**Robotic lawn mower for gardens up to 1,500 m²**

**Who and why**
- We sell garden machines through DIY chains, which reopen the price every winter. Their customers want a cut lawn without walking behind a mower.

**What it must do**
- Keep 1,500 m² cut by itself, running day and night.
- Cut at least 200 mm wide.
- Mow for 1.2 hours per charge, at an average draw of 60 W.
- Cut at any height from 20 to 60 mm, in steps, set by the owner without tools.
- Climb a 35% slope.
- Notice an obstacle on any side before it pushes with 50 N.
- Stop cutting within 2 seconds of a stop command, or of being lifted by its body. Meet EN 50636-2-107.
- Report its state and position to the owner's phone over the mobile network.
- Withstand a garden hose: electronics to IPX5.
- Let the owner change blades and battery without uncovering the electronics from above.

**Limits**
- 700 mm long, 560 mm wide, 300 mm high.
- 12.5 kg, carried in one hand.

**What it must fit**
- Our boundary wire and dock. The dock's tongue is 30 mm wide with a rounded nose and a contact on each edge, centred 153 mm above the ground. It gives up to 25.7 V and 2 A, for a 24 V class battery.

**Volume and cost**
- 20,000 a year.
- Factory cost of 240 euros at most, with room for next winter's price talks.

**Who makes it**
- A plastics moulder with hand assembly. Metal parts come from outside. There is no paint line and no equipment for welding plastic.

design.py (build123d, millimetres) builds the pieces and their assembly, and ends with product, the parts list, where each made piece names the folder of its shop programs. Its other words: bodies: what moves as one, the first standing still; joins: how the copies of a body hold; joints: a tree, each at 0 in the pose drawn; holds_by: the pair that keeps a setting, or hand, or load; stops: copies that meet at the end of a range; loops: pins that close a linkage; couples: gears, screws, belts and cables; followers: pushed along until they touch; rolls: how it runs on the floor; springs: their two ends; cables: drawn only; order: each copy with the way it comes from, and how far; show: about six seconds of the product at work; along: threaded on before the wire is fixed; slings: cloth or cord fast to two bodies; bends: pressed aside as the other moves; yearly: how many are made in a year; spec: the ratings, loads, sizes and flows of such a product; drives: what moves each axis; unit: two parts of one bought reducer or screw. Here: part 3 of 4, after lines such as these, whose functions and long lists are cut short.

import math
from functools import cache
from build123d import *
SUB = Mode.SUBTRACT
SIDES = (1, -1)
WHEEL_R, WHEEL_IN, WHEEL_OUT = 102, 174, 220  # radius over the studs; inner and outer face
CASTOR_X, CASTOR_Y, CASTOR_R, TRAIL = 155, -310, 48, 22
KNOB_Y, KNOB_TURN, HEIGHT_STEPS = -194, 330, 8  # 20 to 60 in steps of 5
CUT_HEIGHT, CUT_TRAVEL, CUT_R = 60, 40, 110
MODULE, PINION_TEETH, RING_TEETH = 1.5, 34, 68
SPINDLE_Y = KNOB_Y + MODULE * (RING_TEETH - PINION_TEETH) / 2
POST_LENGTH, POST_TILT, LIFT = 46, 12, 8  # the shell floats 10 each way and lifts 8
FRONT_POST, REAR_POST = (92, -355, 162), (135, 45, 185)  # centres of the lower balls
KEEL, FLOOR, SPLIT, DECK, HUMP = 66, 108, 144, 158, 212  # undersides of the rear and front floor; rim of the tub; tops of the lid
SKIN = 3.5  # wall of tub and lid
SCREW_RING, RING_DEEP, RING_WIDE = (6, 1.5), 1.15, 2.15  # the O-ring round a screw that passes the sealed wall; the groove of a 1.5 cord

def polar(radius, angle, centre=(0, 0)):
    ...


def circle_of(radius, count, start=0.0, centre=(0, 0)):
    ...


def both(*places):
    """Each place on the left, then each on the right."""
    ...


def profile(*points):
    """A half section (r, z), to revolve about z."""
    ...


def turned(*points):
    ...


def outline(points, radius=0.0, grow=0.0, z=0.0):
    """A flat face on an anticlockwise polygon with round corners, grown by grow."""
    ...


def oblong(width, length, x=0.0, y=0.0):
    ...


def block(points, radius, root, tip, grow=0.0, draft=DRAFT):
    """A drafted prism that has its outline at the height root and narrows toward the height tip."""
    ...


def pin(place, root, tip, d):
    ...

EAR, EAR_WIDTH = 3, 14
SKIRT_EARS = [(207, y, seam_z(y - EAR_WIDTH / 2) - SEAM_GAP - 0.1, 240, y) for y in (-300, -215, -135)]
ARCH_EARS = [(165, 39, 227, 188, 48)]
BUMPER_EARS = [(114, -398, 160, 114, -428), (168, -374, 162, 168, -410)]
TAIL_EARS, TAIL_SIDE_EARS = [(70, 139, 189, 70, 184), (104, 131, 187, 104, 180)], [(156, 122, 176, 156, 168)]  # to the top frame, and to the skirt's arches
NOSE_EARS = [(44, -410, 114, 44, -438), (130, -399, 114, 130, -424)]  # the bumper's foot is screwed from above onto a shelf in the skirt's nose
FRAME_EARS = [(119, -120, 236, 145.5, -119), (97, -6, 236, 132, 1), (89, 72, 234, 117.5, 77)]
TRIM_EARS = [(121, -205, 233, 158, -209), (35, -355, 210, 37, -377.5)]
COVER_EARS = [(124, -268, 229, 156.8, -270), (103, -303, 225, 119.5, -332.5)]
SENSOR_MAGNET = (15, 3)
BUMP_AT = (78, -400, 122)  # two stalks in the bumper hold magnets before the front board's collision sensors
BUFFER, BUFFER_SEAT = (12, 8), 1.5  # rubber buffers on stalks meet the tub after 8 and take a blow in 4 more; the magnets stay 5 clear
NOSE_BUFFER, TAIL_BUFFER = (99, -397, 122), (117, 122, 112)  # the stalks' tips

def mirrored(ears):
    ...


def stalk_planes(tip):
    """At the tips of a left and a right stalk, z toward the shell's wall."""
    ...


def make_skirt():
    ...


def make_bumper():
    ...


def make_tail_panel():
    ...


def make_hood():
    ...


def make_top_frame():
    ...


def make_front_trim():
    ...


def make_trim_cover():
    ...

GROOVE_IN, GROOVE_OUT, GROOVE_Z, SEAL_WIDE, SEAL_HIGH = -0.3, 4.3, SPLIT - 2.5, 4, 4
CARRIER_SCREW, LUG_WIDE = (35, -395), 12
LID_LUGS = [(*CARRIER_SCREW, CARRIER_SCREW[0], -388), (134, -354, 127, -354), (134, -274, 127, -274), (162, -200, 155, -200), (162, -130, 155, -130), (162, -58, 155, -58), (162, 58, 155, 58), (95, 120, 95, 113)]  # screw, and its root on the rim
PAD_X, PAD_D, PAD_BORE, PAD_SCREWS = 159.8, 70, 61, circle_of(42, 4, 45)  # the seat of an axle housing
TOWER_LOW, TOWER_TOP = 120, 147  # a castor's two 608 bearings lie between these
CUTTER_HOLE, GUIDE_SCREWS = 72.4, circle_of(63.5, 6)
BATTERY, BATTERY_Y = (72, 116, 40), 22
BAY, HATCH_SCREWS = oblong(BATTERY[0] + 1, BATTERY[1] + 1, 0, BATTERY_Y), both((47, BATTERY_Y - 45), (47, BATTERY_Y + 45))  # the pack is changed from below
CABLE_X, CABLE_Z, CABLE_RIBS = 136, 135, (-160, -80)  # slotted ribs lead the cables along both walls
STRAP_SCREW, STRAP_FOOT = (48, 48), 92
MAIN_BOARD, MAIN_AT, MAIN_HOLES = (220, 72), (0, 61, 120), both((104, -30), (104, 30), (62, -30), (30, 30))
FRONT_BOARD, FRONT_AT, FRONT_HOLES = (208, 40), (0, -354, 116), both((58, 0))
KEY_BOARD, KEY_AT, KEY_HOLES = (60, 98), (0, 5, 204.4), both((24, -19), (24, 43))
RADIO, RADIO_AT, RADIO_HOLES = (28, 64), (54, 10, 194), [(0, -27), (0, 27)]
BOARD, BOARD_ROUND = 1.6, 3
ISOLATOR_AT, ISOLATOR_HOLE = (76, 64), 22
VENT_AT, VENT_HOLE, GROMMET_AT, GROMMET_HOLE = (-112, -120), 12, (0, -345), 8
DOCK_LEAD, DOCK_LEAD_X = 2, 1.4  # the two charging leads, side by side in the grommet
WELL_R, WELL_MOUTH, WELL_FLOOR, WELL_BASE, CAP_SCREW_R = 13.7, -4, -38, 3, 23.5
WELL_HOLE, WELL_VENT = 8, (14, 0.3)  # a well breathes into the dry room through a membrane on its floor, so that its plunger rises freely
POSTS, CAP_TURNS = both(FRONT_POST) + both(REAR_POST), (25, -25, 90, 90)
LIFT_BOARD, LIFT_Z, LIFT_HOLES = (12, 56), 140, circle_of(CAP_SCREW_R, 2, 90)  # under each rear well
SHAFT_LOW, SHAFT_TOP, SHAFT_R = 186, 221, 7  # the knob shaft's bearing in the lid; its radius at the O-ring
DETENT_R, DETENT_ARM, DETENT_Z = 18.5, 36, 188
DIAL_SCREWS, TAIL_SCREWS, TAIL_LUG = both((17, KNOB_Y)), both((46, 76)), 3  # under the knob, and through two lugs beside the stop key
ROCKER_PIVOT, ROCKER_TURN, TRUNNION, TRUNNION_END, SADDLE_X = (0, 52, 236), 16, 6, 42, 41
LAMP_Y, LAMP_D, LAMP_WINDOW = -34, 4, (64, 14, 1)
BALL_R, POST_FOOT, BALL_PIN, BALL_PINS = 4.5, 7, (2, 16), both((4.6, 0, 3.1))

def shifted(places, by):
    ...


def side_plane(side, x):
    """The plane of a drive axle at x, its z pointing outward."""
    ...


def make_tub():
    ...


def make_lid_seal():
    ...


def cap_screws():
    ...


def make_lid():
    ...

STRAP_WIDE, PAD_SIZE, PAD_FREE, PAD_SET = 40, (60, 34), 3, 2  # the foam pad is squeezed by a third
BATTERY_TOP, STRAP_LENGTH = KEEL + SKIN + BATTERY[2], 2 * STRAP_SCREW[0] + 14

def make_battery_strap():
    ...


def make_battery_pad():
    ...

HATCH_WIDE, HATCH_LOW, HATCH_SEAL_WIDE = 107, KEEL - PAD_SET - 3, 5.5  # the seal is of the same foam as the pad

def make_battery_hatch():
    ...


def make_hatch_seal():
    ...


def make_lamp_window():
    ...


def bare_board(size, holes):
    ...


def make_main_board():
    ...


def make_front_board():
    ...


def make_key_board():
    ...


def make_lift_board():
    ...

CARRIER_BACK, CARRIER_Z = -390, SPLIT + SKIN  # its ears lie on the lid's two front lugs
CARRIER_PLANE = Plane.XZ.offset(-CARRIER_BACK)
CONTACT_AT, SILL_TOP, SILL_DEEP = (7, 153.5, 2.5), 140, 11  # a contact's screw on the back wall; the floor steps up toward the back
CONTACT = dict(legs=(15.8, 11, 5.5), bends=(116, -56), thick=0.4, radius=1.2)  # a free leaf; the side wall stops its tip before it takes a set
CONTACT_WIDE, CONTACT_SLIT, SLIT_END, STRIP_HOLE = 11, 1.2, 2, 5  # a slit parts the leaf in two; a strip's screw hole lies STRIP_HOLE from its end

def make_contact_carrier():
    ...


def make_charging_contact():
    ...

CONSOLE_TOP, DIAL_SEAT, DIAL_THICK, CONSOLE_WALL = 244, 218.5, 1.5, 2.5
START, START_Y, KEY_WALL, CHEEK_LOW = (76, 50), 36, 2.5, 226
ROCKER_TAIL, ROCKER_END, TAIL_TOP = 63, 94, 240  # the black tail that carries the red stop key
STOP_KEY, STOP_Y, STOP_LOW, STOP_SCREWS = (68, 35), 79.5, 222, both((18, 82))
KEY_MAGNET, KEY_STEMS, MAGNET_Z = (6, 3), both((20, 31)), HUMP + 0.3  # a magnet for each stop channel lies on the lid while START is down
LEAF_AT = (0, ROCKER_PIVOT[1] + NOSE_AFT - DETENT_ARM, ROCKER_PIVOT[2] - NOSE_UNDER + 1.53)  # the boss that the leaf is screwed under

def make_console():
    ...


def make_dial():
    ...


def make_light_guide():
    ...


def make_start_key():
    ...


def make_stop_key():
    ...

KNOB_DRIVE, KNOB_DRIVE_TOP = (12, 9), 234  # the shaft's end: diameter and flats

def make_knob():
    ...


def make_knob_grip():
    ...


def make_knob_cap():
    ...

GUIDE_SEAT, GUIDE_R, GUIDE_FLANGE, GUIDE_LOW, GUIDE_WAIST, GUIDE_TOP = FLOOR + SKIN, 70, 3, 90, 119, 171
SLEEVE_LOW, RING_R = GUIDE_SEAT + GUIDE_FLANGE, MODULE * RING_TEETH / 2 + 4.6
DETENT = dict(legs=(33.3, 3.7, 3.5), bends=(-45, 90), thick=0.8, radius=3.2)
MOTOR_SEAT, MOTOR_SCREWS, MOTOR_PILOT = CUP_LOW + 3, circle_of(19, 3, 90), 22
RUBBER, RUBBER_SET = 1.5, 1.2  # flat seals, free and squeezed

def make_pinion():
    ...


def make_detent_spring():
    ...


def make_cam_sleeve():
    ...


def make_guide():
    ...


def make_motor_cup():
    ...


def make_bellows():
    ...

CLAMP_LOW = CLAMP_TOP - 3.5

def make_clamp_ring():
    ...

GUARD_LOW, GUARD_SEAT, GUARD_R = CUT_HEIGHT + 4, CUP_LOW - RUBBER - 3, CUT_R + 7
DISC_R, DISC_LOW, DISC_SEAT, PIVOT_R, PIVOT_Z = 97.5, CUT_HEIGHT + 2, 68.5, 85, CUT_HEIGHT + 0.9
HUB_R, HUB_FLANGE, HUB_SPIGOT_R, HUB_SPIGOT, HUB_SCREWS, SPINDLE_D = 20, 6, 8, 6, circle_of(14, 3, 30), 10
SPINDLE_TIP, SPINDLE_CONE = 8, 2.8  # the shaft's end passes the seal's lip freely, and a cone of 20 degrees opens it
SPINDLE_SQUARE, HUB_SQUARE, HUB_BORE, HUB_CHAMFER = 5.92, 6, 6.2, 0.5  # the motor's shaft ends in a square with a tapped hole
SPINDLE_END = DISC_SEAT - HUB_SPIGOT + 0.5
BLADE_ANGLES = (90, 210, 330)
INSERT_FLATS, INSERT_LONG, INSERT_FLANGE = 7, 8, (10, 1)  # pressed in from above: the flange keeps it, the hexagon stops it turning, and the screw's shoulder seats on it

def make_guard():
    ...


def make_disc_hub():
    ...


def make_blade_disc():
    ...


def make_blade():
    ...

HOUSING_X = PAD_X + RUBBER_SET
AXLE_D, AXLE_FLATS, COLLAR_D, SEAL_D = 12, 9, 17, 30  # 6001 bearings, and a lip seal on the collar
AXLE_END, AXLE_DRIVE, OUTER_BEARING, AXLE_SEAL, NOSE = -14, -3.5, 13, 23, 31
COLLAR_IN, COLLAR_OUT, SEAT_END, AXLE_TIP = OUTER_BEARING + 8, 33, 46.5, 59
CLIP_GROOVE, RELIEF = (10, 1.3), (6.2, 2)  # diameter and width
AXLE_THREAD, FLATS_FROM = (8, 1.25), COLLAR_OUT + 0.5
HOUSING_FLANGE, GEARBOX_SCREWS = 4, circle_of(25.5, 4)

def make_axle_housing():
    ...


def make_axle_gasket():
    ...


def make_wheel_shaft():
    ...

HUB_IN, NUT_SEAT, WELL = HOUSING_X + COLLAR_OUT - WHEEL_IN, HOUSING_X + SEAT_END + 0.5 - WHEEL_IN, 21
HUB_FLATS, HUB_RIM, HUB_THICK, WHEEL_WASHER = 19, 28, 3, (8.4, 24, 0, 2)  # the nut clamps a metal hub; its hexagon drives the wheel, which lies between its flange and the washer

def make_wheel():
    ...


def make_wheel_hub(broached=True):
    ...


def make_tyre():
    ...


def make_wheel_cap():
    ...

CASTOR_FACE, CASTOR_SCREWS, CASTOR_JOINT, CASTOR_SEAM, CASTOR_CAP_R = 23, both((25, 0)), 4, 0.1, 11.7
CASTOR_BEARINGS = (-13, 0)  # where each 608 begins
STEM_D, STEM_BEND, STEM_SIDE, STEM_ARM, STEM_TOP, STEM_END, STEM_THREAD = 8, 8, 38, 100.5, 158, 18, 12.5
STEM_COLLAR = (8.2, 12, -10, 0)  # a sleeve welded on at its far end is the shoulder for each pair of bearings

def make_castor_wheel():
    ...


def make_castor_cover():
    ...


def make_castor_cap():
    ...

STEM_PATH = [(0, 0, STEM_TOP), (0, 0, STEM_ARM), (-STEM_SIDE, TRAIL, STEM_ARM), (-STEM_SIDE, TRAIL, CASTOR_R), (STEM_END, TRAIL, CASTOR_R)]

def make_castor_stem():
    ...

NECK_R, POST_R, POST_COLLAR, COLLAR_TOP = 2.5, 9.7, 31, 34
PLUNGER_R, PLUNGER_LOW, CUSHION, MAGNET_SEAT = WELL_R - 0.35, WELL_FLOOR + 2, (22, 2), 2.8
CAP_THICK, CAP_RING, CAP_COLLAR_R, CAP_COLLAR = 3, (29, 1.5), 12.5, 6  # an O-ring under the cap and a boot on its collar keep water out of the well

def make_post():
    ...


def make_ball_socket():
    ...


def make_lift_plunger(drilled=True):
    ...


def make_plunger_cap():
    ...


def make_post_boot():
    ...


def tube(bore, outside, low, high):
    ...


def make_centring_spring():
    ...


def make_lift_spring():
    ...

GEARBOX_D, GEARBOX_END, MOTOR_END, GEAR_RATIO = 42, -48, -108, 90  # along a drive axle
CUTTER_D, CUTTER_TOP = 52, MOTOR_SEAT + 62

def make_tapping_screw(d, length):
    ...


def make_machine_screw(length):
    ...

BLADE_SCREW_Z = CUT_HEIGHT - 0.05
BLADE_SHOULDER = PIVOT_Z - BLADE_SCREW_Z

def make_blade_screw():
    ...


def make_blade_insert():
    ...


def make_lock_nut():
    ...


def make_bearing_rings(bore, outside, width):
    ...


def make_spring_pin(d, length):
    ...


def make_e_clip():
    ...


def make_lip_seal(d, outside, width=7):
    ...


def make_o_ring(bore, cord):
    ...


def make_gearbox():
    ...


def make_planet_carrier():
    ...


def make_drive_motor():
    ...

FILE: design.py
def make_drive_rotor():
    return turned((0, GEARBOX_END + 10), (4, GEARBOX_END + 10), (4, GEARBOX_END + 1), (2.5, GEARBOX_END + 1), (2.5, GEARBOX_END - 7), (10, GEARBOX_END - 7), (10, MOTOR_END + 10), (2.5, MOTOR_END + 10), (2.5, MOTOR_END + 4), (0, MOTOR_END + 4))


def make_cutter_motor():
    r, bore = CUTTER_D / 2, SPINDLE_D / 2 + 0.05
    with BuildPart() as case:
        revolve(profile((bore, MOTOR_SEAT - 2), (MOTOR_PILOT / 2 - 0.05, MOTOR_SEAT - 2), (MOTOR_PILOT / 2 - 0.05, MOTOR_SEAT), (r, MOTOR_SEAT), (r, CUTTER_TOP - 2), (r - 2, CUTTER_TOP), (bore, CUTTER_TOP),
                        (bore, CUTTER_TOP - 9.9), (13.4, CUTTER_TOP - 9.9), (13.4, MOTOR_SEAT + 11.9), (bore, MOTOR_SEAT + 11.9)), Axis.Z)
        add([pin(p, MOTOR_SEAT, MOTOR_SEAT + 11, 4) for p in MOTOR_SCREWS], mode=SUB)
    return case.part


def make_cutter_rotor():
    r, tip, end, shoulder = SPINDLE_D / 2, SPINDLE_TIP / 2, SPINDLE_END, DISC_SEAT + HUB_FLANGE
    with BuildPart() as rotor:
        revolve(profile((0, end + 11), (2, end + 11), (2, end), (tip - 0.5, end), (tip, end + 0.5), (tip, shoulder), (r, shoulder + SPINDLE_CONE),
                        (r, MOTOR_SEAT + 12), (13, MOTOR_SEAT + 12), (13, CUTTER_TOP - 10), (r, CUTTER_TOP - 10), (r, CUTTER_TOP - 1), (0, CUTTER_TOP - 1)), Axis.Z)
        add(pin((0, 0), end, shoulder, 2 * SPINDLE_D) - block(oblong(SPINDLE_SQUARE, SPINDLE_SQUARE), 0, end, shoulder, draft=0), mode=SUB)
    return rotor.part


def make_battery():
    with BuildPart() as pack:
        Box(*BATTERY, align=(Align.CENTER, Align.CENTER, Align.MIN))
        fillet(pack.edges().filter_by(Axis.X), 9)
        chamfer(pack.faces().filter_by(Axis.X).edges(), 1.5)
    return pack.part


def make_radio():
    with BuildPart() as radio:
        add(bare_board(RADIO, RADIO_HOLES))
        add([block(oblong(22, 20, 0, -10), 1, 0, -2.6, draft=0), block(oblong(18, 18, 0, 11), 2, BOARD, BOARD + 4, draft=0)])  # modem, and GPS patch aerial
    return radio.part


def make_isolator():
    r = ISOLATOR_HOLE / 2
    return turned((4, -2.5), (r + 3, -2.5), (r + 3, 0), (r, 0), (r, 16), (r - 1.5, 16), (r - 1.5, 34), (0, 34), (0, 14), (6, 14), (6, 11), (4, 11))


def make_panel_nut(d):
    with BuildPart() as nut:
        extrude(outline(circle_of(d / 2 + 4.5, 6)), 4, (0, 0, 1))
        add(pin((0, 0), 0, 4, d), mode=SUB)
    return nut.part


def make_isolator_key():
    with BuildPart() as key:
        add([pin((0, 0), -2.5, 11.05, 7.95), block(oblong(11, 4), 1, 11.05, 13.5, draft=0), pin((0, 0), -5, -2.5, 20), block(oblong(24, 4), 1.5, -5, -14)])
    return key.part


def make_vent():
    r = VENT_HOLE / 2
    return turned((r - 2, -10), (r - 0.5, -10), (r, -9.5), (r, 0), (r + 3, 0), (r + 3, 4), (r + 1, 5.5), (0, 5.5), (0, 3), (r - 2, 3))


def make_sealing_washer(d):
    return tube(d, d + 6, 0, RUBBER)


def make_buffer():
    return turned((0, 0), (BUFFER[0] / 2, 0), (0.42 * BUFFER[0], -BUFFER[1]), (0, -BUFFER[1]))


TERMINAL_THICK, TERMINAL_BARREL, TERMINAL_END = 0.8, 3.2, 11


def make_ring_terminal():
    axis = Plane((0, 5.2, TERMINAL_BARREL / 2), z_dir=(0, 1, 0))
    with BuildPart() as terminal:
        add([pin((0, 0), 0, TERMINAL_THICK, 5.5), block(oblong(2.4, 6, 0, 3), 0, 0, TERMINAL_THICK, draft=0), axis * pin((0, 0), 0, TERMINAL_END - 5.2, TERMINAL_BARREL - 0.1)])
        add([pin((0, 0), 0, TERMINAL_THICK, 3.2), axis * pin((0, 0), 1.5, TERMINAL_END, DOCK_LEAD)], mode=SUB)
    return terminal.part

def make_grommet():
    r = GROMMET_HOLE / 2
    with BuildPart() as grommet:
        revolve(profile((0, -SKIN - 1.5), (r, -SKIN - 1.5), (r + 1, -SKIN), (r + 0.45, -SKIN), (r + 0.45, 0), (r + 2, 0), (r + 1.5, 2), (0, 2)), Axis.Z)
        add([pin(p, -SKIN - 1.5, 2, DOCK_LEAD) for p in both((DOCK_LEAD_X, 0))], mode=SUB)
    return grommet.part


# ---------------------------------------------------------------- where the copies stand
FLIP = Rot(180, 0, 0)
SPINDLE, KNOB = Pos(0, SPINDLE_Y, 0), Pos(0, KNOB_Y, 0)
AXLES = [side_plane(side, HOUSING_X).location for side in SIDES]
WHEELS = [side_plane(side, WHEEL_IN).location for side in SIDES]
PIVOTS = [Pos(side * CASTOR_X, CASTOR_Y, 0) for side in SIDES]
CASTORS = [pivot * Pos(0, TRAIL, CASTOR_R) * Rot(0, 90, 0) for pivot in PIVOTS]
CONTACTS = [CARRIER_PLANE.location * Pos(*p) for p in both(CONTACT_AT)]
BLADES = [SPINDLE * Rot(0, 0, a) * Pos(PIVOT_R, 0, 0) for a in BLADE_ANGLES]
PIVOT_BEARINGS, WHEEL_BEARINGS = (TOWER_LOW, TOWER_TOP - 7), (0, OUTER_BEARING)
AXLE_SPACER = (12.2, 16, WHEEL_BEARINGS[0] + 8, WHEEL_BEARINGS[1])  # it backs the outer bearing's inner ring while the shaft is pressed in
SPACER, SPACER_LENGTHS = (8.2, 12), [far - near - 7 for near, far in (PIVOT_BEARINGS, CASTOR_BEARINGS)]  # a stem's nut clamps both inner rings through one
# Plugs on the boards, in each board's own coordinates
MAIN_PLUGS = {"left drive": (82, -27), "right drive": (-82, -27), "cutter": (0, -27), "battery": (24, -27), "isolator": (45, -27), "dock": (-100, 0), "front": (101, 0), "keys": (0, 29), "radio": (60, 29)}
FRONT_PLUG, DOCK_PLUGS, KEY_PLUG, REAR_PLUGS, LIFT_PLUG = (30, 12), [(-30, 12), (-48, 12)], (0, 4), both((11, 42)), (0, 11)
LEAF_THICK = DETENT["thick"]


def at(places, z):
    return [Pos(*p[:2], z) for p in places]


if __name__ == "__main__":
    screw, long_screw, small_screw, small_long_screw = make_tapping_screw(3.9, 13), make_tapping_screw(3.9, 16), make_tapping_screw(2.9, 9.5), make_tapping_screw(2.9, 13)
    motor_screw, disc_screw, blade_screw, nut, washer, collar = make_machine_screw(16), make_machine_screw(8), make_blade_screw(), make_lock_nut(), tube(*WHEEL_WASHER), tube(*STEM_COLLAR)
    big_inner, big_outer = make_bearing_rings(12, 28, 8)
    inner, outer = make_bearing_rings(8, 22, 7)
    housing, gasket, shaft, wheel, tyre, wheel_cap = make_axle_housing(), make_axle_gasket(), make_wheel_shaft(), make_wheel(), make_tyre(), make_wheel_cap()
    gearbox, carrier, motor, rotor, clip, axle_seal = make_gearbox(), make_planet_carrier(), make_drive_motor(), make_drive_rotor(), make_e_clip(), make_lip_seal(COLLAR_D, SEAL_D)
    stem, castor, castor_cover, castor_cap = make_castor_stem(), make_castor_wheel(), make_castor_cover(), make_castor_cap()
    hub, axle_spacer, boot, cap_seal, lift_board = make_wheel_hub(), tube(*AXLE_SPACER), make_post_boot(), make_o_ring(*CAP_RING), make_lift_board()
    detent, buffer, terminal, well_vent = make_detent_spring(), make_buffer(), make_ring_terminal(), pin((0, 0), 0, WELL_VENT[1], WELL_VENT[0])
    post, socket, plunger, plunger_cap, cushion = make_post(), make_ball_socket(), make_lift_plunger(), make_plunger_cap(), make_o_ring(*CUSHION)
    centring_spring, lift_spring, contact, blade, insert = make_centring_spring(), make_lift_spring(), make_charging_contact(), make_blade(), make_blade_insert()
    sensor_magnet, key_magnet = pin((0, 0), 0, SENSOR_MAGNET[1], SENSOR_MAGNET[0]), pin((0, 0), 0, KEY_MAGNET[1], KEY_MAGNET[0])
    swivel_spacer, castor_spacer = (tube(*SPACER, 0, length) for length in SPACER_LENGTHS)
    guide_screw, screw_ring, ball_pin = make_tapping_screw(3.9, 19), make_o_ring(*SCREW_RING), make_spring_pin(*BALL_PIN)
    assembly = Compound(children=[
        make_tub(),  # Tub-1
        Pos(0, 0, GROOVE_Z) * make_lid_seal(),  # Lid seal-1
        make_lid(),  # Lid-1
        *[p * screw for p in at(both(*LID_LUGS[1:]), SPLIT + SKIN)],  # Lid screw
        Pos(*VENT_AT, DECK + RUBBER_SET) * make_vent(),  # Vent-1
        Pos(*VENT_AT, DECK) * make_sealing_washer(VENT_HOLE),  # Vent seal-1
        Pos(*VENT_AT, DECK - SKIN) * FLIP * make_panel_nut(VENT_HOLE),  # Vent nut-1
        Pos(*GROMMET_AT, DECK) * make_grommet(),  # Grommet-1
        Pos(0, BATTERY_Y, KEEL + SKIN) * make_battery(),  # Battery-1
        Pos(0, STRAP_SCREW[1], BATTERY_TOP + PAD_SET - PAD_FREE) * make_battery_pad(),  # Battery pad-1
        Pos(0, STRAP_SCREW[1], 0) * make_battery_strap(),  # Battery strap-1
        *[p * screw for p in at(both(STRAP_SCREW), STRAP_FOOT + 3)],  # Strap screw
        make_battery_hatch(),  # Battery hatch-1
        Pos(0, 0, KEEL - PAD_SET) * make_hatch_seal(),  # Hatch seal-1
        *[p * FLIP * long_screw for p in at(HATCH_SCREWS, HATCH_LOW)],  # Hatch screw
        Pos(*ISOLATOR_AT, KEEL - RUBBER_SET) * make_isolator(),  # Isolator-1
        Pos(*ISOLATOR_AT, KEEL) * FLIP * make_sealing_washer(ISOLATOR_HOLE),  # Isolator seal-1
        Pos(*ISOLATOR_AT, KEEL + SKIN) * make_panel_nut(ISOLATOR_HOLE),  # Isolator nut-1
        Pos(*ISOLATOR_AT, KEEL - RUBBER_SET) * make_isolator_key(),  # Isolator key-1
        Pos(*MAIN_AT) * make_main_board(),  # Main board-1
        Pos(*FRONT_AT) * make_front_board(),  # Front board-1
        Pos(*KEY_AT) * make_key_board(),  # Key board-1
        *[p * lift_board for p in at(POSTS[2:], LIFT_Z)],  # Lift board
        Pos(*RADIO_AT) * make_radio(),  # Radio module-1
        *[p * small_screw for p in at(shifted(MAIN_HOLES, MAIN_AT), MAIN_AT[2] + BOARD) + at(shifted(FRONT_HOLES, FRONT_AT), FRONT_AT[2] + BOARD)],  # Board screw
        *[p * FLIP * small_screw for p in at(shifted(KEY_HOLES, KEY_AT), KEY_AT[2]) + at(shifted(RADIO_HOLES, RADIO_AT), RADIO_AT[2]) + at(cap_screws()[4:], LIFT_Z)],  # Lid board screw
        make_contact_carrier(),  # Contact carrier-1
        *[p * long_screw for p in at(both(CARRIER_SCREW), CARRIER_Z + EAR)],  # Carrier screw
        *[p * Rot(0, 0, turn) * Pos(-STRIP_HOLE, 0, 0) * contact for p, turn in zip(CONTACTS, (0, 180))],  # Charging contact
        *[p * Pos(0, 0, CONTACT["thick"]) * terminal for p in CONTACTS],  # Ring terminal
        *[p * Pos(0, 0, CONTACT["thick"] + TERMINAL_THICK) * small_screw for p in CONTACTS],  # Contact screw

        *[a * housing for a in AXLES],  # Axle housing
        *[a * Pos(0, 0, -RUBBER) * gasket for a in AXLES],  # Axle gasket
        *[a * p * screw for a in AXLES for p in at(PAD_SCREWS, HOUSING_FLANGE)],  # Housing screw
        *[a * Pos(0, 0, z) * big_outer for a in AXLES for z in WHEEL_BEARINGS],  # Axle bearing outer
        *[a * Pos(0, 0, z) * big_inner for a in AXLES for z in WHEEL_BEARINGS],  # Axle bearing inner
        *[a * axle_spacer for a in AXLES],  # Axle spacer
        *[a * Pos(0, 0, AXLE_SEAL + 7) * FLIP * axle_seal for a in AXLES],  # Axle seal
        *[a * shaft for a in AXLES],  # Wheel shaft
        *[a * Pos(0, 0, -1.25) * clip for a in AXLES],  # Shaft clip
        *[a * gearbox for a in AXLES],  # Gearbox
        *[a * carrier for a in AXLES],  # Planet carrier
        *[a * motor for a in AXLES],  # Drive motor
        *[a * rotor for a in AXLES],  # Drive rotor
        *[a * p * FLIP * small_long_screw for a in AXLES for p in at(GEARBOX_SCREWS, -3)],  # Gearbox screw
        *[w * wheel for w in WHEELS],  # Wheel
        *[w * tyre for w in WHEELS],  # Tyre
        *[w * hub for w in WHEELS],  # Wheel hub
        *[w * Pos(0, 0, NUT_SEAT) * washer for w in WHEELS],  # Wheel washer
        *[w * Pos(0, 0, NUT_SEAT + WHEEL_WASHER[3]) * nut for w in WHEELS],  # Wheel nut
        *[w * wheel_cap for w in WHEELS],  # Wheel cap

        *[p * stem for p in PIVOTS],  # Castor stem
        *[w * collar for p, c in zip(PIVOTS, CASTORS) for w in (p * Pos(0, 0, TOWER_LOW), c * Pos(0, 0, CASTOR_BEARINGS[0]))],  # Stem collar
        *[n * nut for p, c in zip(PIVOTS, CASTORS) for n in (p * Pos(0, 0, TOWER_TOP), c * Pos(0, 0, CASTOR_BEARINGS[1] + 7))],  # Stem nut
        *[p * Pos(0, 0, z) * outer for p in PIVOTS for z in PIVOT_BEARINGS],  # Swivel bearing outer
        *[p * Pos(0, 0, z) * inner for p in PIVOTS for z in PIVOT_BEARINGS],  # Swivel bearing inner
        *[p * Pos(0, 0, PIVOT_BEARINGS[0] + 7) * swivel_spacer for p in PIVOTS],  # Swivel spacer
        *[c * Pos(0, 0, z) * outer for c in CASTORS for z in CASTOR_BEARINGS],  # Castor bearing outer
        *[c * Pos(0, 0, z) * inner for c in CASTORS for z in CASTOR_BEARINGS],  # Castor bearing inner
        *[c * Pos(0, 0, CASTOR_BEARINGS[0] + 7) * castor_spacer for c in CASTORS],  # Castor spacer
        *[c * castor for c in CASTORS],  # Castor wheel
        *[c * castor_cover for c in CASTORS],  # Castor cover
        *[c * Pos(0, 0, -CASTOR_FACE) * castor_cap for c in CASTORS],  # Castor cap
        *[c * p * small_long_screw for c in CASTORS for p in at(CASTOR_SCREWS, CASTOR_JOINT + 2.5)],  # Castor screw

        SPINDLE * make_guide(),  # Guide-1
        SPINDLE * make_bellows(),  # Bellows-1
        SPINDLE * make_clamp_ring(),  # Clamp ring-1
        *[SPINDLE * p * FLIP * guide_screw for p in at(GUIDE_SCREWS, CLAMP_LOW)],  # Guide screw
        *[SPINDLE * p * screw_ring for p in at(GUIDE_SCREWS, GUIDE_SEAT + RING_DEEP / 2) + at(MOTOR_SCREWS, MOTOR_SEAT - RING_DEEP / 2)],  # Screw seal
        SPINDLE * make_cam_sleeve(),  # Cam sleeve-1
        SPINDLE * make_motor_cup(),  # Motor cup-1
        SPINDLE * Pos(0, 0, MOTOR_SEAT - 9) * make_lip_seal(SPINDLE_D, MOTOR_PILOT),  # Spindle seal-1
        SPINDLE * make_cutter_motor(),  # Cutter motor-1
        SPINDLE * make_cutter_rotor(),  # Cutter rotor-1
        SPINDLE * make_guard(),  # Guard-1
        *[SPINDLE * p * FLIP * motor_screw for p in at(MOTOR_SCREWS, GUARD_SEAT)],  # Motor screw
        SPINDLE * Pos(0, 0, DISC_SEAT) * make_disc_hub(),  # Disc hub-1
        SPINDLE * Pos(0, 0, DISC_SEAT - HUB_SPIGOT) * FLIP * tube(4.3, 9, 0, 0.8),  # Hub washer-1
        SPINDLE * Pos(0, 0, DISC_SEAT - HUB_SPIGOT - 0.8) * FLIP * make_machine_screw(10),  # Hub screw-1
        SPINDLE * make_blade_disc(),  # Blade disc-1
        *[SPINDLE * p * FLIP * disc_screw for p in at(HUB_SCREWS, DISC_SEAT - 3)],  # Disc screw
        *[b * Pos(0, 0, PIVOT_Z) * Rot(0, 0, -a) * insert for b, a in zip(BLADES, BLADE_ANGLES)],  # Blade insert
        *[b * Pos(0, 0, CUT_HEIGHT) * blade for b in BLADES],  # Blade
        *[b * Pos(0, 0, BLADE_SCREW_Z) * FLIP * blade_screw for b in BLADES],  # Blade screw

        KNOB * make_pinion(),  # Pinion-1
        KNOB * Pos(0, 0, SHAFT_TOP - 1.3) * make_o_ring(2 * SHAFT_R - 0.5, 2),  # Knob seal-1
        Pos(DETENT_ARM + STRIP_HOLE, KNOB_Y + DETENT_R, DETENT_Z - LEAF_THICK) * Rot(0, 0, 180) * detent,  # Detent spring-1
        Pos(DETENT_ARM, KNOB_Y + DETENT_R, DETENT_Z - LEAF_THICK) * FLIP * small_screw,  # Detent screw-1
        KNOB * make_knob(),  # Knob-1
        KNOB * make_knob_grip(),  # Knob grip-1
        KNOB * make_knob_cap(),  # Knob cap-1
        KNOB * Pos(0, 0, KNOB_DRIVE_TOP + 3) * screw,  # Knob screw-1
        make_console(),  # Console-1
        *[p * screw for p in at(TAIL_SCREWS, HUMP + TAIL_LUG)],  # Console screw
        make_dial(),  # Dial-1
        *[p * long_screw for p in at(DIAL_SCREWS, DIAL_SEAT + DIAL_THICK)],  # Dial screw
        Pos(0, LAMP_Y, HUMP) * make_lamp_window(),  # Lamp window-1
        make_light_guide(),  # Light guide-1
        make_start_key(),  # Start key-1
        make_stop_key(),  # Stop key-1
        *[p * FLIP * small_screw for p in at(STOP_SCREWS, TAIL_TOP - KEY_WALL)],  # Key screw
        Pos(*LEAF_AT) * Rot(0, 0, 90) * Pos(-STRIP_HOLE, 0, -LEAF_THICK) * detent,  # Detent spring-2
        Pos(*LEAF_AT) * Pos(0, 0, -LEAF_THICK) * FLIP * small_screw,  # Detent screw-2
        *[p * key_magnet for p in at(KEY_STEMS, MAGNET_Z)],  # Key magnet

        *[Pos(*p) * Pos(0, 0, WELL_FLOOR) * well_vent for p in POSTS],  # Well vent
        *[Pos(*p) * Pos(0, 0, WELL_FLOOR + CUSHION[1] / 2) * cushion for p in POSTS],  # Plunger cushion
        *[Pos(*p) * plunger for p in POSTS],  # Lift plunger
        *[Pos(*p) * Pos(0, 0, PLUNGER_LOW + MAGNET_SEAT - SENSOR_MAGNET[1]) * sensor_magnet for p in POSTS],  # Lift magnet
        *[Pos(*p) * Pos(0, 0, PLUNGER_LOW + 3) * lift_spring for p in POSTS],  # Lift spring
        *[Pos(*p) * Pos(0, 0, WELL_MOUTH) * Rot(0, 0, turn) * plunger_cap for p, turn in zip(POSTS, CAP_TURNS)],  # Plunger cap
        *[Pos(*p) * Pos(0, 0, WELL_MOUTH + RING_DEEP / 2) * cap_seal for p in POSTS],  # Cap seal
        *[Pos(*p) * Pos(0, 0, CAP_THICK) * small_screw for p in cap_screws()],  # Cap screw
        *[Pos(*p) * boot for p in POSTS],  # Post boot
        *[Pos(*p) * Pos(*q) * Rot(90, 0, 0) * Rot(0, 0, 180) * Pos(0, 0, -BALL_PIN[1] / 2) * ball_pin for p in POSTS for q in BALL_PINS],  # Ball pin
        *[Pos(*p) * Pos(0, 0, POST_LENGTH) * FLIP * socket for p in POSTS],  # Ball socket
        *[Pos(*p) * Pos(0, 0, POST_FOOT) * centring_spring for p in POSTS],  # Centring spring
        *[Pos(*p) * post for p in POSTS],  # Post

        make_hood(),  # Hood-1
        make_top_frame(),  # Top frame-1
        make_front_trim(),  # Front trim-1
        make_trim_cover(),  # Trim cover-1
        make_skirt(),  # Skirt-1
        make_bumper(),  # Bumper-1
        *[plane.location * sensor_magnet for plane in stalk_planes(BUMP_AT)],  # Bump magnet
        *[plane.location * Pos(0, 0, BUFFER_SEAT) * buffer for plane in stalk_planes(NOSE_BUFFER) + stalk_planes(TAIL_BUFFER)],  # Buffer
        make_tail_panel(),  # Tail panel-1
        *[Pos(x, y, z - EAR) * FLIP * screw for x, y, z, _, _ in mirrored(FRAME_EARS + TRIM_EARS + COVER_EARS)],  # Trim screw
        *[Pos(x, y, z - EAR) * FLIP * screw for x, y, z, _, _ in mirrored(SKIRT_EARS + ARCH_EARS + BUMPER_EARS + TAIL_EARS + TAIL_SIDE_EARS)],  # Shell screw
        *[Pos(*ear[:3]) * screw for ear in mirrored(NOSE_EARS)],  # Nose screw
    ])


# ---------------------------------------------------------------- the product
UP, DOWN, LEFT, RIGHT, FORE, AFT = [0, 0, 1], [0, 0, -1], [1, 0, 0], [-1, 0, 0], [0, -1, 0], [0, 1, 0]
HANDS = [(1, "left", 1), (2, "right", -1)]
CORNERS = list(enumerate(("left", "right", "rear left", "rear right"), 1))
BLACK, GREEN, RED = "#2e2e30 plastic", "#3b484a plastic", "#e5304a plastic"
GEARMOTOR = f"brushless planetary gearbox motor 42 mm, 24 V 22 W 3500 rpm, Hall sensors, reducer {GEAR_RATIO}:1, 3 N m"
CUTTER = "brushless motor 52 mm, 24 V 45 W 2800 rpm, Hall sensors, two ball bearings, 10 mm shaft with square end"
BEARING, BIG_BEARING = "BEARING 608-2RS, sealed ball bearing 8 x 22 x 7", "BEARING 6001-2RS, sealed ball bearing 12 x 28 x 8"
ISOLATOR = "sealed battery isolator with removable key, M22, 30 V 10 A"


def made(material, finish, *names, **more):
    return {name: {"folder": name.lower().replace(" ", "_"), "material": material, "finish": finish, **more} for name in names}


def bought(what, *names, **more):
    return {name: {"bought": what, **more} for name in names}


def thread(male, d, pitch, start, end):
    return {"male": male, "d": d, "pitch": pitch, "from": list(start), "to": list(end)}


def copies(name, first, last=None):
    return [f"{name}-{k}" for k in range(*((first, last + 1) if last else (1, first + 1)))]


def pair(name, n):
    """The two copies that belong to the n-th of several like units."""
    return copies(name, 2 * n - 1, 2 * n)


def put(what, way=None, travel=None, **more):
    return {"put": [what] if isinstance(what, str) else what, **({"from": way, "travel": travel} if way else {}), **more}


def bearing(name, k):
    return [f"{name} bearing outer-{k}", f"{name} bearing inner-{k}"]


def hinge(name, on, moves, place, axis, **more):
    return {"name": name, "type": "hinge", "on": on, "moves": moves, "at": list(place), "axis": axis, **more}


def spring(copy, place, on, low, moves, high):
    return {"copy": copy, "from": [on, [*place[:2], low]], "to": [moves, [*place[:2], high]]}


def plug(name, row=0.0):
    return "chassis", (MAIN_PLUGS[name][0], MAIN_PLUGS[name][1] + MAIN_AT[1] + row, MAIN_AT[2] + BOARD), DOWN


def front_plug(place, way, row=0.0):
    return "chassis", (FRONT_AT[0] + place[0], FRONT_AT[1] + place[1] + row, FRONT_AT[2] + BOARD), way


def cable(d, colour, *points):
    """Each point is (body, place, direction), or a place on the chassis that the cable passes on its way."""
    places = [Vector(p[1] if isinstance(p[0], str) else p) for p in points]
    through = [[p[0], list(p[1]), p[2]] if isinstance(p[0], str) else ["chassis", list(p), [round(v, 2) for v in ((places[k + 1] - places[k]).normalized() + (places[k] - places[k - 1]).normalized()).normalized()]] for k, p in enumerate(points)]
    return {"d": d, "finish": f"{colour} rubber", "through": through}


def twin(d, colours, *points):
    """Two leads side by side along one way."""
    places = [Vector(p[1] if isinstance(p[0], str) else p) for p in points]
    ways = [places[min(k + 1, len(places) - 1)] - places[max(k - 1, 0)] for k in range(len(places))]

    def aside(point, place, way, side):
        moved = tuple(round(v, 1) for v in place + Vector(way.Y, -way.X).normalized() * (side * 0.55 * d))
        return (point[0], moved, point[2]) if isinstance(point[0], str) else moved
    return [cable(d, colour, *[aside(*station, side) for station in zip(points, places, ways)]) for side, colour in zip(SIDES, colours)]


def plunger_steps(n):
    return [{"group": f"plunger {n}", "steps": [put(f"Lift plunger-{n}"), put(f"Lift magnet-{n}", DOWN, 10), put(f"Centring spring-{n}", UP, 20), put(f"Post-{n}", UP, 40), put(pair("Ball pin", n), FORE, 25)]},
            {"group": f"cap {n}", "steps": [put(f"Plunger cap-{n}"), put(f"Cap seal-{n}", DOWN, 10)]}]


def axle_steps(n, side):
    out, back = [side, 0, 0], [-side, 0, 0]
    return [{"group": f"axle {n}", "steps": [
        put(f"Axle housing-{n}"), put(bearing("Axle", 2 * n - 1), back, 15), put(f"Axle spacer-{n}", out, 30), put(bearing("Axle", 2 * n), out, 25), put(f"Axle seal-{n}", out, 15),
        put(f"Wheel shaft-{n}", out, 50), put(f"Shaft clip-{n}", [0, -side, 0], 25),
        put([f"{name}-{n}" for name in ("Gearbox", "Planet carrier", "Drive motor", "Drive rotor")], back, 20), put(copies("Gearbox screw", 4 * n - 3, 4 * n), back, 20), put(f"Axle gasket-{n}", back, 115)]},
        put(f"@axle {n}", out, 115), put(copies("Housing screw", 4 * n - 3, 4 * n), out, 20)]


def running_gear_steps(n, side):
    out = [side, 0, 0]
    return [{"group": f"castor wheel {n}", "steps": [put(f"Castor wheel-{n}"), put(bearing("Castor", 2 * n - 1), RIGHT, 25), put(f"Castor spacer-{n}", LEFT, 20), put(bearing("Castor", 2 * n), LEFT, 15)]},
            {"group": f"castor {n}", "steps": [
                put(f"Castor stem-{n}"), put(f"Stem collar-{2 * n - 1}", UP, 55), put(f"Stem collar-{2 * n}", LEFT, 45), put(f"Castor cap-{n}", LEFT, 45),
                put(f"@castor wheel {n}", LEFT, 50), put(f"Stem nut-{2 * n}", LEFT, 15), put(f"Castor cover-{n}", LEFT, 25), put(pair("Castor screw", n), LEFT, 30)]},
            put(f"@castor {n}", DOWN, 60), put(f"Stem nut-{2 * n - 1}", UP, 15),
            {"group": f"wheel {n}", "steps": [put(f"Wheel-{n}"), put(f"Tyre-{n}", in_place="poured"), put(f"Wheel hub-{n}", [-side, 0, 0], 40)]},  # the tyre is injected over the wheel
            put(f"@wheel {n}", out, 50), put(f"Wheel washer-{n}", out, 20), put(f"Wheel nut-{n}", out, 20), put(f"Wheel cap-{n}", out, 15)]


product = {
    "name": "Robotic lawn mower",
    "yearly": 20000,
    "pieces": {
        **made("PP", BLACK, "Skirt"),
        **made("ASA", BLACK, "Bumper", "Tail panel", "Top frame", "Start key", "Dial", "Knob"),
        **made("ASA", GREEN, "Hood", "Lid", "Console"),
        **made("ASA", RED, "Front trim", "Trim cover", "Stop key"),
        **made("PP-GF30", BLACK, "Tub", "Guide", "Motor cup", "Guard", "Clamp ring", "Castor wheel", "Castor cover"),
        **made("PA6-GF30", BLACK, "Axle housing", "Battery strap", "Blade disc", "Battery hatch", "Contact carrier", "Plunger cap", "Lift plunger"),
        **made("PA6-GF30", GREEN, "Wheel"),
        **made("TPE", GREEN, "Wheel cap"), **made("TPE", BLACK, "Knob cap", "Castor cap"),
        **made("TPE", "black rubber", "Tyre", "Knob grip"),
        **made("acetal (POM)", "white plastic", "Cam sleeve"),
        **made("PA6", "grey plastic", "Pinion"),
        **made("zinc", "nickel", "Post"),
        **made("PC", "#24282a plastic", "Light guide"),  # smoked, so that only a lit lamp shows
        **made("PC", "clear", "Lamp window"),
        **made("rubber EPDM", "black rubber", "Bellows", "Post boot", "Axle gasket"),  # the boots are 45 Shore A: at the lowest setting the bellows holds back 4 of the cutter's 9.6 N
        **made("TPU", "black rubber", "Ball socket"),  # 90 Shore A: each holds its ball with about 130 N, 70 wet; the chassis weighs 85 N
        **made("foam", "dark grey foam", "Lid seal"),  # soft closed-cell EPDM, so that the lid doesn't bow between its screws
        **made("foam", "dark grey foam", "Battery pad", "Hatch seal"),  # self-adhesive closed-cell EPDM
        **made("FR4", "green plastic", "Main board", "Front board", "Key board", "Lift board"),
        **made("stainless steel 420", "stainless steel", "Blade"),
        **made("phosphor bronze", "nickel", "Charging contact", flexible=True),
        **made("stainless spring steel 301", "stainless steel", "Detent spring", flexible=True),
        **made("stainless steel 304", "stainless steel", "Centring spring", "Lift spring"),
        **made("aluminium A380", "aluminium", "Wheel hub"),
        **made("aluminium 6061-T6", "aluminium", "Disc hub", threads=[thread(False, 4, 0.7, (*p, 0), (*p, HUB_FLANGE)) for p in HUB_SCREWS]),
        **made("stainless steel 303", "stainless steel", "Wheel shaft", threads=[thread(True, *AXLE_THREAD, (0, 0, SEAT_END + RELIEF[1]), (0, 0, AXLE_TIP))]),
        **made("stainless steel 304", "stainless steel", "Castor stem", threads=[thread(True, 8, 1.25, STEM_PATH[0], (0, 0, STEM_TOP - STEM_THREAD)), thread(True, 8, 1.25, STEM_PATH[-1], (STEM_END - STEM_THREAD, TRAIL, CASTOR_R))]),
        **bought("TAPPING 3.9x13", "Lid screw", "Strap screw", "Housing screw", "Knob screw", "Console screw", "Trim screw", "Shell screw", "Nose screw", finish="stainless steel"),
        **bought("TAPPING 3.9x16", "Carrier screw", "Dial screw", "Hatch screw", finish="stainless steel"), **bought("TAPPING 3.9x19", "Guide screw", finish="stainless steel"),
        **bought("TAPPING 2.9x9.5", "Board screw", "Lid board screw", "Contact screw", "Detent screw", "Key screw", "Cap screw", finish="stainless steel"),
        **bought("TAPPING 2.9x13", "Gearbox screw", "Castor screw", finish="blackened steel"),
        # The screws of motor, hub, disc and blades come with a locking patch on their threads
        **bought("ISO7045 M4x16", "Motor screw"), **bought("ISO7045 M4x10", "Hub screw"), **bought("ISO7089 M4", "Hub washer"), **bought("ISO7045 M4x8", "Disc screw"),
        **bought(f"flanged hexagon press-in insert M4 x {INSERT_LONG}, brass", "Blade insert", material="brass", finish="brass", grams=2.6, threads=[thread(False, 4, 0.7, (0, 0, 0), (0, 0, INSERT_LONG + INSERT_FLANGE[1]))]),
        **bought("mower blade shoulder screw M4, shoulder 5.5 x 0.95", "Blade screw", material="steel", finish="zinc steel", grams=1.7, threads=[thread(True, 4, 0.7, (0, 0, -BLADE_SHOULDER), (0, 0, -BLADE_SHOULDER - 5.5))]),
        **bought("ISO7040 M8", "Wheel nut", "Stem nut"), **bought("DIN6799 10", "Shaft clip"),  # the nuts are tightened to 10 N m
        **bought("large washer ISO 7093 M8", "Wheel washer", material="steel", finish="zinc steel", grams=6),
        **bought("spacer sleeve {} x {} x {}, stainless steel 304".format(*STEM_COLLAR[:2], -STEM_COLLAR[2]), "Stem collar", material="stainless steel 304", finish="stainless steel", grams=4.8),
        **bought("bearing spacer {} x {} x {}, steel".format(*AXLE_SPACER[:2], AXLE_SPACER[3] - AXLE_SPACER[2]), "Axle spacer", material="steel", finish="steel", grams=3.3),
        **bought("crimp ring terminal M3 for 0.75 mm2, tinned copper", "Ring terminal", material="copper", finish="zinc steel", grams=0.5),
        **bought("FOOT {}x{}".format(*BUFFER), "Buffer"),
        **bought("slotted spring pin ISO 8752 {} x {}, stainless steel".format(*BALL_PIN), "Ball pin", material="steel", finish="stainless steel", grams=0.24),
        **bought(BIG_BEARING, "Axle bearing outer", material="steel", finish="steel", grams=15), **bought(BIG_BEARING, "Axle bearing inner", material="steel", finish="steel", grams=7),
        **bought(BEARING, "Swivel bearing outer", "Castor bearing outer", material="steel", finish="steel", grams=8), **bought(BEARING, "Swivel bearing inner", "Castor bearing inner", material="steel", finish="steel", grams=4),
        **{name: {"bought": "bearing spacer {} x {} x {}, aluminium".format(*SPACER, length), "material": "aluminium", "finish": "aluminium", "grams": round(0.16 * length, 1)} for name, length in zip(("Swivel spacer", "Castor spacer"), SPACER_LENGTHS)},
        **bought(f"rotary shaft seal {COLLAR_D} x {SEAL_D} x 7, type A, nbr", "Axle seal", material="rubber", finish="black rubber", grams=6),
        **bought(f"rotary shaft seal {SPINDLE_D} x {MOTOR_PILOT} x 7, type A, nbr", "Spindle seal", material="rubber", finish="black rubber", grams=4),
        **bought(f"ORING {2 * SHAFT_R - 0.5}x2", "Knob seal"), **bought("ORING {}x{}".format(*CUSHION), "Plunger cushion"), **bought("ORING {}x{}".format(*SCREW_RING), "Screw seal"), **bought("ORING {}x{}".format(*CAP_RING), "Cap seal"),
        **bought("MAGNET {}x{}".format(*SENSOR_MAGNET), "Lift magnet", "Bump magnet"), **bought("MAGNET {}x{}".format(*KEY_MAGNET), "Key magnet"),
        **bought(GEARMOTOR, "Gearbox", material="steel", finish="blackened steel", grams=220), **bought(GEARMOTOR, "Planet carrier", material="steel", finish="steel", grams=130),
        **bought(GEARMOTOR, "Drive motor", material="steel", finish="zinc steel", grams=270), **bought(GEARMOTOR, "Drive rotor", material="steel", finish="steel", grams=100),
        **bought(CUTTER, "Cutter motor", material="steel", finish="zinc steel", grams=400, threads=[thread(False, 4, 0.7, (*p, MOTOR_SEAT), (*p, MOTOR_SEAT + 11)) for p in MOTOR_SCREWS]),
        **bought(CUTTER, "Cutter rotor", material="steel", finish="steel", grams=170, threads=[thread(False, 4, 0.7, (0, 0, SPINDLE_END), (0, 0, SPINDLE_END + 11))]),
        **bought("lithium-ion battery pack 6S2P 18650, 21.6 V (24 V class) 4 Ah, with protection board, thermistor, 10 A fuse and socket", "Battery", material="plastic", finish="#1f6fd0 plastic", grams=680),
        **bought("2G/4G modem and GPS module with aerials and SIM, 5 V", "Radio module", material="FR4", finish="green plastic", grams=18),
        **bought(ISOLATOR, "Isolator", material="plastic", finish=BLACK, grams=24, threads=[thread(True, ISOLATOR_HOLE, 1, (0, 0, 0), (0, 0, 16))]),
        **bought(ISOLATOR, "Isolator key", material="plastic", finish=RED, grams=4),
        **bought("panel nut M22 x 1", "Isolator nut", material="plastic", finish=BLACK, grams=2, threads=[thread(False, ISOLATOR_HOLE, 1, (0, 0, 0), (0, 0, 4))]),

        **bought("screw-in ePTFE membrane vent M12 x 1", "Vent", material="plastic", finish=BLACK, grams=2, threads=[thread(True, VENT_HOLE, 1, (0, 0, 0), (0, 0, -10))]),
        **bought("self-adhesive ePTFE membrane vent {} x {}, {} mm open, 1.6 l/min at 70 mbar".format(*WELL_VENT, WELL_HOLE), "Well vent", material="plastic", finish="white plastic", grams=0.05),
        **bought("panel nut M12 x 1", "Vent nut", material="plastic", finish=BLACK, grams=1, threads=[thread(False, VENT_HOLE, 1, (0, 0, 0), (0, 0, 4))]),
        **bought("flat sealing washer 12 x 18 x 1.5, EPDM", "Vent seal", material="rubber", finish="black rubber", grams=0.3),
        **bought("flat sealing washer 22 x 28 x 1.5, EPDM", "Isolator seal", material="rubber", finish="black rubber", grams=0.4),
        **bought("sealing rubber grommet for two 2 mm leads, 8 mm hole, 3.5 mm panel", "Grommet", material="rubber", finish="black rubber", grams=0.5),
    },
    "bodies": {
        "chassis": ["Tub-1"],
        **{f"{hand} wheel": [f"{name}-{n}" for name in ("Wheel", "Tyre", "Wheel hub", "Wheel cap", "Wheel nut", "Wheel washer", "Wheel shaft", "Shaft clip", "Axle spacer", "Planet carrier")] + pair("Axle bearing inner", n) for n, hand, _ in HANDS},
        **{f"{hand} rotor": [f"Drive rotor-{n}"] for n, hand, _ in HANDS},
        **{f"{hand} stem": [f"{name}-{n}" for name in ("Castor stem", "Castor cap", "Swivel spacer", "Castor spacer")] + [c for name in ("Stem collar", "Stem nut", "Swivel bearing inner", "Castor bearing inner") for c in pair(name, n)] for n, hand, _ in HANDS},
        **{f"{hand} castor": [f"Castor wheel-{n}", f"Castor cover-{n}"] + pair("Castor screw", n) + pair("Castor bearing outer", n) for n, hand, _ in HANDS},
        "knob": ["Pinion-1", "Knob-1", "Knob grip-1", "Knob cap-1", "Knob screw-1"],
        "sleeve": ["Cam sleeve-1"],
        "cup": ["Motor cup-1", "Cutter motor-1", "Spindle seal-1", "Guard-1"] + copies("Motor screw", 3) + copies("Screw seal", 7, 9),
        "disc": ["Cutter rotor-1", "Disc hub-1", "Hub washer-1", "Hub screw-1", "Blade disc-1"] + copies("Disc screw", 3) + copies("Blade insert", 3) + copies("Blade screw", 3),
        **{f"blade {k}": [f"Blade-{k}"] for k in (1, 2, 3)},
        "rocker": ["Start key-1", "Stop key-1", "Detent spring-2", "Detent screw-2"] + copies("Key magnet", 2) + copies("Key screw", 2),
        **{f"{corner} plunger": [f"Lift plunger-{n}", f"Lift magnet-{n}"] + pair("Ball pin", n) for n, corner in CORNERS},
        **{f"post {k}": [f"Post-{k}"] for k in (1, 2, 3, 4)},
        "shell": ["Hood-1", "Top frame-1", "Front trim-1", "Trim cover-1", "Skirt-1", "Bumper-1", "Tail panel-1"] + copies("Trim screw", 14) + copies("Shell screw", 18) + copies("Nose screw", 4)
        + copies("Ball socket", 4) + copies("Bump magnet", 2) + copies("Buffer", 4),
    },
    "joins": [
        # The seats are left as moulded, between a sliding fit and 0.2 tight; shoulders, nuts and clips keep the rings in place either way
        *[[f"{name} bearing outer-{k}", seat.format((k + 1) // 2), "press"] for name, seat in (("Axle", "Axle housing-{}"), ("Swivel", "Tub-1"), ("Castor", "Castor wheel-{}")) for k in (1, 2, 3, 4)],
        *[[f"Axle bearing inner-{k}", f"Wheel shaft-{(k + 1) // 2}", "press"] for k in (1, 2, 3, 4)],  # the seats are k6, drawn at their nominal size
        *[[f"Stem collar-{k}", f"Castor stem-{(k + 1) // 2}", "weld"] for k in (1, 2, 3, 4)],  # all round, in a jig; the stems slide into their bearings
        *[[f"{a}-{n}", f"{b}-{n}", how] for n in (1, 2) for a, b, how in (("Axle seal", "Axle housing", "press"), ("Tyre", "Wheel", "overmould"), ("Wheel cap", "Wheel", "press"), ("Wheel hub", "Wheel", "press"), ("Shaft clip", "Wheel shaft", "snap"))],
        *[[f"Castor cap-{n}", f"Stem collar-{2 * n}", "press"] for n in (1, 2)],
        *[[f"{a}-{n}", f"{b}-{n}", how] for n, _ in CORNERS for a, b, how in (("Lift magnet", "Lift plunger", "glue"), ("Post boot", "Plunger cap", "press"))],
        *[[c, f"Lift plunger-{n}", "press"] for n, _ in CORNERS for c in pair("Ball pin", n)],
        *[[c, "Hood-1", "glue"] for c in copies("Ball socket", 4)], *[[c, "Lid-1", "glue"] for c in copies("Well vent", 4)],
        *[[c, "Blade disc-1", "press"] for c in copies("Blade insert", 3)],
        *[[c, "Bumper-1", "glue"] for c in copies("Bump magnet", 2) + copies("Buffer", 2)], *[[c, "Tail panel-1", "glue"] for c in copies("Buffer", 3, 4)], *[[c, "Start key-1", "glue"] for c in copies("Key magnet", 2)],
        ["Grommet-1", "Lid-1", "press"], ["Spindle seal-1", "Motor cup-1", "press"], ["Knob grip-1", "Knob-1", "press"], ["Knob cap-1", "Knob-1", "press"],
        *[[a, b, "glue"] for a, b in (("Light guide-1", "Console-1"), ("Lamp window-1", "Lid-1"), ("Battery pad-1", "Battery strap-1"), ("Hatch seal-1", "Battery hatch-1"))],
    ],
    "joints": [
        *[hinge(f"{hand} wheel", "chassis", f"{hand} wheel", (side * HOUSING_X, 0, WHEEL_R), LEFT) for _, hand, side in HANDS],
        *[hinge(f"{hand} rotor", "chassis", f"{hand} rotor", (side * (HOUSING_X + GEARBOX_END), 0, WHEEL_R), LEFT) for _, hand, side in HANDS],
        *[hinge(f"{hand} swivel", "chassis", f"{hand} stem", (side * CASTOR_X, CASTOR_Y, TOWER_LOW), UP) for _, hand, side in HANDS],
        *[hinge(f"{hand} castor", f"{hand} stem", f"{hand} castor", (side * CASTOR_X, CASTOR_Y + TRAIL, CASTOR_R), LEFT) for _, hand, side in HANDS],
        hinge("knob", "chassis", "knob", (0, KNOB_Y, HUMP), UP, range=[0, KNOB_TURN], holds_by=["Detent spring-1", "Pinion-1"]),
        hinge("sleeve", "chassis", "sleeve", (0, SPINDLE_Y, SLEEVE_LOW), UP),
        {"name": "height", "type": "slide", "on": "chassis", "moves": "cup", "at": [0, SPINDLE_Y, GUIDE_WAIST], "axis": UP, "range": [-CUT_TRAVEL, 0]},
        hinge("cutter", "cup", "disc", (0, SPINDLE_Y, MOTOR_SEAT), UP),
        *[hinge(f"blade {k}", "disc", f"blade {k}", (*polar(PIVOT_R, a, (0, SPINDLE_Y)), CUT_HEIGHT), UP) for k, a in enumerate(BLADE_ANGLES, 1)],
        hinge("stop", "chassis", "rocker", ROCKER_PIVOT, RIGHT, range=[0, ROCKER_TURN], holds_by=["Detent spring-2", "Lid-1"]),  # 0 is START; STOP stays down until START is pressed
        *[{"name": f"{corner} lift", "type": "slide", "on": "chassis", "moves": f"{corner} plunger", "at": list(POSTS[n - 1]), "axis": UP, "range": [0, LIFT]} for n, corner in CORNERS],
        # A centring spring bends between its flat seats: it keeps its post upright, and the four give 5 to a bump of 15 N on the shell, twice its sag on the steepest slope
        *[{"name": f"post {k}", "type": "ball", "on": f"{corner} plunger", "moves": f"post {k}", "at": list(POSTS[k - 1]), "axis": UP, "range": [-POST_TILT, POST_TILT], "holds_by": [f"Centring spring-{k}", f"Post-{k}"]} for k, corner in CORNERS],
        {"name": "float", "type": "ball", "on": "post 1", "moves": "shell", "at": [*FRONT_POST[:2], FRONT_POST[2] + POST_LENGTH], "axis": UP, "range": [-POST_TILT - 2, POST_TILT + 2]},  # with the chassis held down, a hard pull at each corner takes the shell off for cleaning
    ],
    "loops": [{"between": ["shell", f"post {k}"], "type": "ball", "at": [x, y, z + POST_LENGTH], "axis": UP} for k, (x, y, z) in enumerate(POSTS[1:], 2)],
    "stops": [{"joint": "knob", "at": value, "between": ["Cam sleeve-1", "Guide-1"]} for value in (0, KNOB_TURN)]
    + [{"joint": "stop", "at": value, "between": ["Start key-1", "Lid-1"]} for value in (0, ROCKER_TURN)]
    + [{"joint": f"{corner} lift", "at": value, "between": [f"Lift plunger-{n}", f"{name}-{n}"]} for n, corner in CORNERS for value, name in ((0, "Plunger cushion"), (LIFT, "Plunger cap"))],
    "couples": [{"follows": f"{hand} rotor", "drive": f"{hand} wheel", "ratio": GEAR_RATIO, "between": [f"Drive rotor-{n}", f"Planet carrier-{n}"], "unit": True} for n, hand, _ in HANDS]
    + [{"follows": "sleeve", "drive": "knob", "ratio": PINION_TEETH / RING_TEETH, "between": ["Cam sleeve-1", "Pinion-1"]}],
    "followers": [{"joint": "height", "between": ["Motor cup-1", "Cam sleeve-1"], "toward": -1}]
    + [{"joint": f"{corner} lift", "between": [f"Lift plunger-{n}", f"Plunger cushion-{n}"], "toward": -1} for n, corner in CORNERS[2:]],  # each lift spring keeps its plunger on the cushion until the tail is lifted
    "drives": [{"joint": f"{hand} wheel", "by": [f"Drive motor-{n}", f"Drive rotor-{n}"], "rated": 3, "peak": 5, "speed": 210} for n, hand, _ in HANDS]
    + [{"joint": "cutter", "by": ["Cutter motor-1", "Cutter rotor-1"], "rated": 0.15, "peak": 0.3, "speed": 15000}],
    "rolls": {"along": FORE, "wheels": [[f"{hand} wheel", f"Tyre-{n}"] for n, hand, _ in HANDS] + [[f"{hand} castor", f"Castor wheel-{n}"] for n, hand, _ in HANDS]},
    "slings": [["Bellows-1", "chassis", "cup"]] + [[f"Post boot-{k}", "chassis", f"post {k}"] for k, _ in CORNERS],  # rubber boots that unfold and never come taut
    "bends": [["Detent spring-1", "Pinion-1"], ["Detent spring-2", "Lid-1"]],
    "springs": [spring(f"Lift spring-{n}", p, f"{corner} plunger", p[2] + PLUNGER_LOW + 3, "chassis", p[2] + WELL_MOUTH) for (n, corner), p in zip(CORNERS, POSTS)]
    + [spring(f"Centring spring-{n}", p, f"{corner} plunger", p[2] + POST_FOOT, f"post {n}", p[2] + POST_COLLAR) for (n, corner), p in zip(CORNERS, POSTS)],
    # Rails: VBAT 18 to 25.2 V, 7.5 A fuse, from the pack through the isolator; 5 V 2 A from the main board's TPS5430; 3.3 V 0.3 A from its AMS1117.
    # Two diodes feed the TPS5430 from VBAT or from the dock, so a flat mower wakes there; it switches itself off under 17.5 V, before the pack's protection opens.
    # Dock, a charger limited to 25.7 V and 2 A: the two contacts, the pair through the grommet, two plugs on the front board, and the main board's 3 A fuse, charge switch and diode.
    # Each drive motor (1.2 A, 2 A peak): a DRV8313; the cutter motor (2.4 A, limited to 4.3 A): a DRV8316 of 8 A. Each by one lead for the three phases and one for the Hall sensors.
    # Stop: each of two Hall switches holds its line low only while its own magnet is down. STOP, a lost magnet, any open core or a reset controller switches all three drivers off,
    # and nine transistors then short all three motors, which stops the disc and brakes the wheels: on the steepest slope they creep at some 15 mm/s at most.
    # Loop coils, front lift sensors and both collision sensors: front board, by a supply and a signal lead along the left wall.
    # Lamps and both stop channels: key board, by two such leads, which also carry the signals of the two rear lift boards, each plugged into it by two more.
    # Modem and GPS: 5 V and a serial line, by two leads. Each lead from the lid has a loop, so that it is plugged in with the lid held 120 up.
    "cables": [
        *twin(2.8, ("black", "red"), ("chassis", (24, -20, BATTERY_TOP), UP), (22, -26, 150), (20, -6, 178), (24, 22, 164), plug("battery", 1.5)),  # the loop lets the pack out of the bay to be unplugged
        *twin(2.6, ("red", "red"), ("chassis", (*ISOLATOR_AT, KEEL - RUBBER_SET + 34), UP), (74, 44, 113), (66, 17, 122), (52, 20, 146), plug("isolator")),
        *[lead for _, hand, side in HANDS for lead in twin(3, ("yellow", "grey"), ("chassis", (side * (HOUSING_X + MOTOR_END), -8, WHEEL_R + 10), [-side, 0, 0]), (side * 42, -6, 128), (side * 64, 14, 148), plug(f"{hand} drive"))],
        *twin(3, ("blue", "grey"), ("cup", (0, SPINDLE_Y + 18, CUTTER_TOP), UP), (0, -132, 198), (0, -98, 186), (0, -72, 140), (0, -30, 128), (0, 12, 148), plug("cutter")),
        *twin(2.4, ("black", "grey"), front_plug(FRONT_PLUG, UP), (50, -322, 137), (102, -270, 136), *[("chassis", (CABLE_X, y, CABLE_Z), AFT) for y in CABLE_RIBS], (119, -10, 138), (112, 40, 143), plug("front")),
        *[cable(DOCK_LEAD, colour, ("chassis", (side * CONTACT_AT[0], CARRIER_BACK - CONTACT_AT[2] - CONTACT["thick"] - TERMINAL_BARREL / 2, CONTACT_AT[1] + TERMINAL_END - 3), UP),
                ("chassis", (side * CONTACT_AT[0], -381, 179), AFT), (side * 4, -356, 176),
                *[("chassis", (side * DOCK_LEAD_X, GROMMET_AT[1], z), DOWN) for z in (DECK + 2, DECK - 7)], *[(x, y, z + side * 1.2) for x, y, z in ((6, -318, 134), (-12, -280, 130), (-50, -276, 130), (-56, -304, 130), (-36, -324, 139))],
                front_plug(DOCK_PLUGS[0], DOWN, side * 1.5)) for side, colour in zip(SIDES, ("red", "black"))],
        *[cable(DOCK_LEAD, colour, front_plug(DOCK_PLUGS[1], UP, side * 1.5), (-66, -322, 138 + side * 1.2), (-102, -270, 135 + side * 1.2), *[("chassis", (-CABLE_X, y, CABLE_Z + side * 1.2), AFT) for y in CABLE_RIBS],
                (-119, -10, 138 + side * 1.2), (-112, 40, 143 + side * 1.2), plug("dock", side * 1.5)) for side, colour in zip(SIDES, ("red", "black"))],
        *twin(2.6, ("black", "grey"), ("chassis", (KEY_AT[0] + KEY_PLUG[0], KEY_AT[1] + KEY_PLUG[1], KEY_AT[2]), DOWN), (-24, -24, 172), (-60, 4, 166), (-40, 58, 166), (-8, 80, 162), plug("keys")),
        *[lead for side, (x, y) in zip(SIDES, REAR_PLUGS) for lead in twin(
            1.8, ("black", "grey"), ("chassis", (side * REAR_POST[0], REAR_POST[1] + LIFT_PLUG[1], LIFT_Z), DOWN), (side * 122, 68, 130), (side * 98, 74, 146), (side * 66, 72, 152), (side * 44, 62, 182), (side * 20, 52, 188), ("chassis", (x, KEY_AT[1] + y, KEY_AT[2]), UP))],
        *twin(2, ("black", "grey"), ("chassis", (RADIO_AT[0], RADIO_AT[1] + 14, RADIO_AT[2]), DOWN), (42, -4, 172), (58, -34, 166), (72, -4, 170), (66, 44, 176), (56, 80, 168), plug("radio")),
    ],
    "order": [
        put("Tub-1"),
        *[step for n in (1, 2) for step in (put(bearing("Swivel", 2 * n - 1), DOWN, 15), put(f"Swivel spacer-{n}", UP, 25), put(bearing("Swivel", 2 * n), UP, 15))],
        put("Isolator seal-1", DOWN, 10), put(["Isolator-1", "Isolator key-1"], DOWN, 40), put("Isolator nut-1", UP, 80),
        {"group": "guide", "steps": [put("Guide-1"), put(copies("Screw seal", 6), DOWN, 25)]},
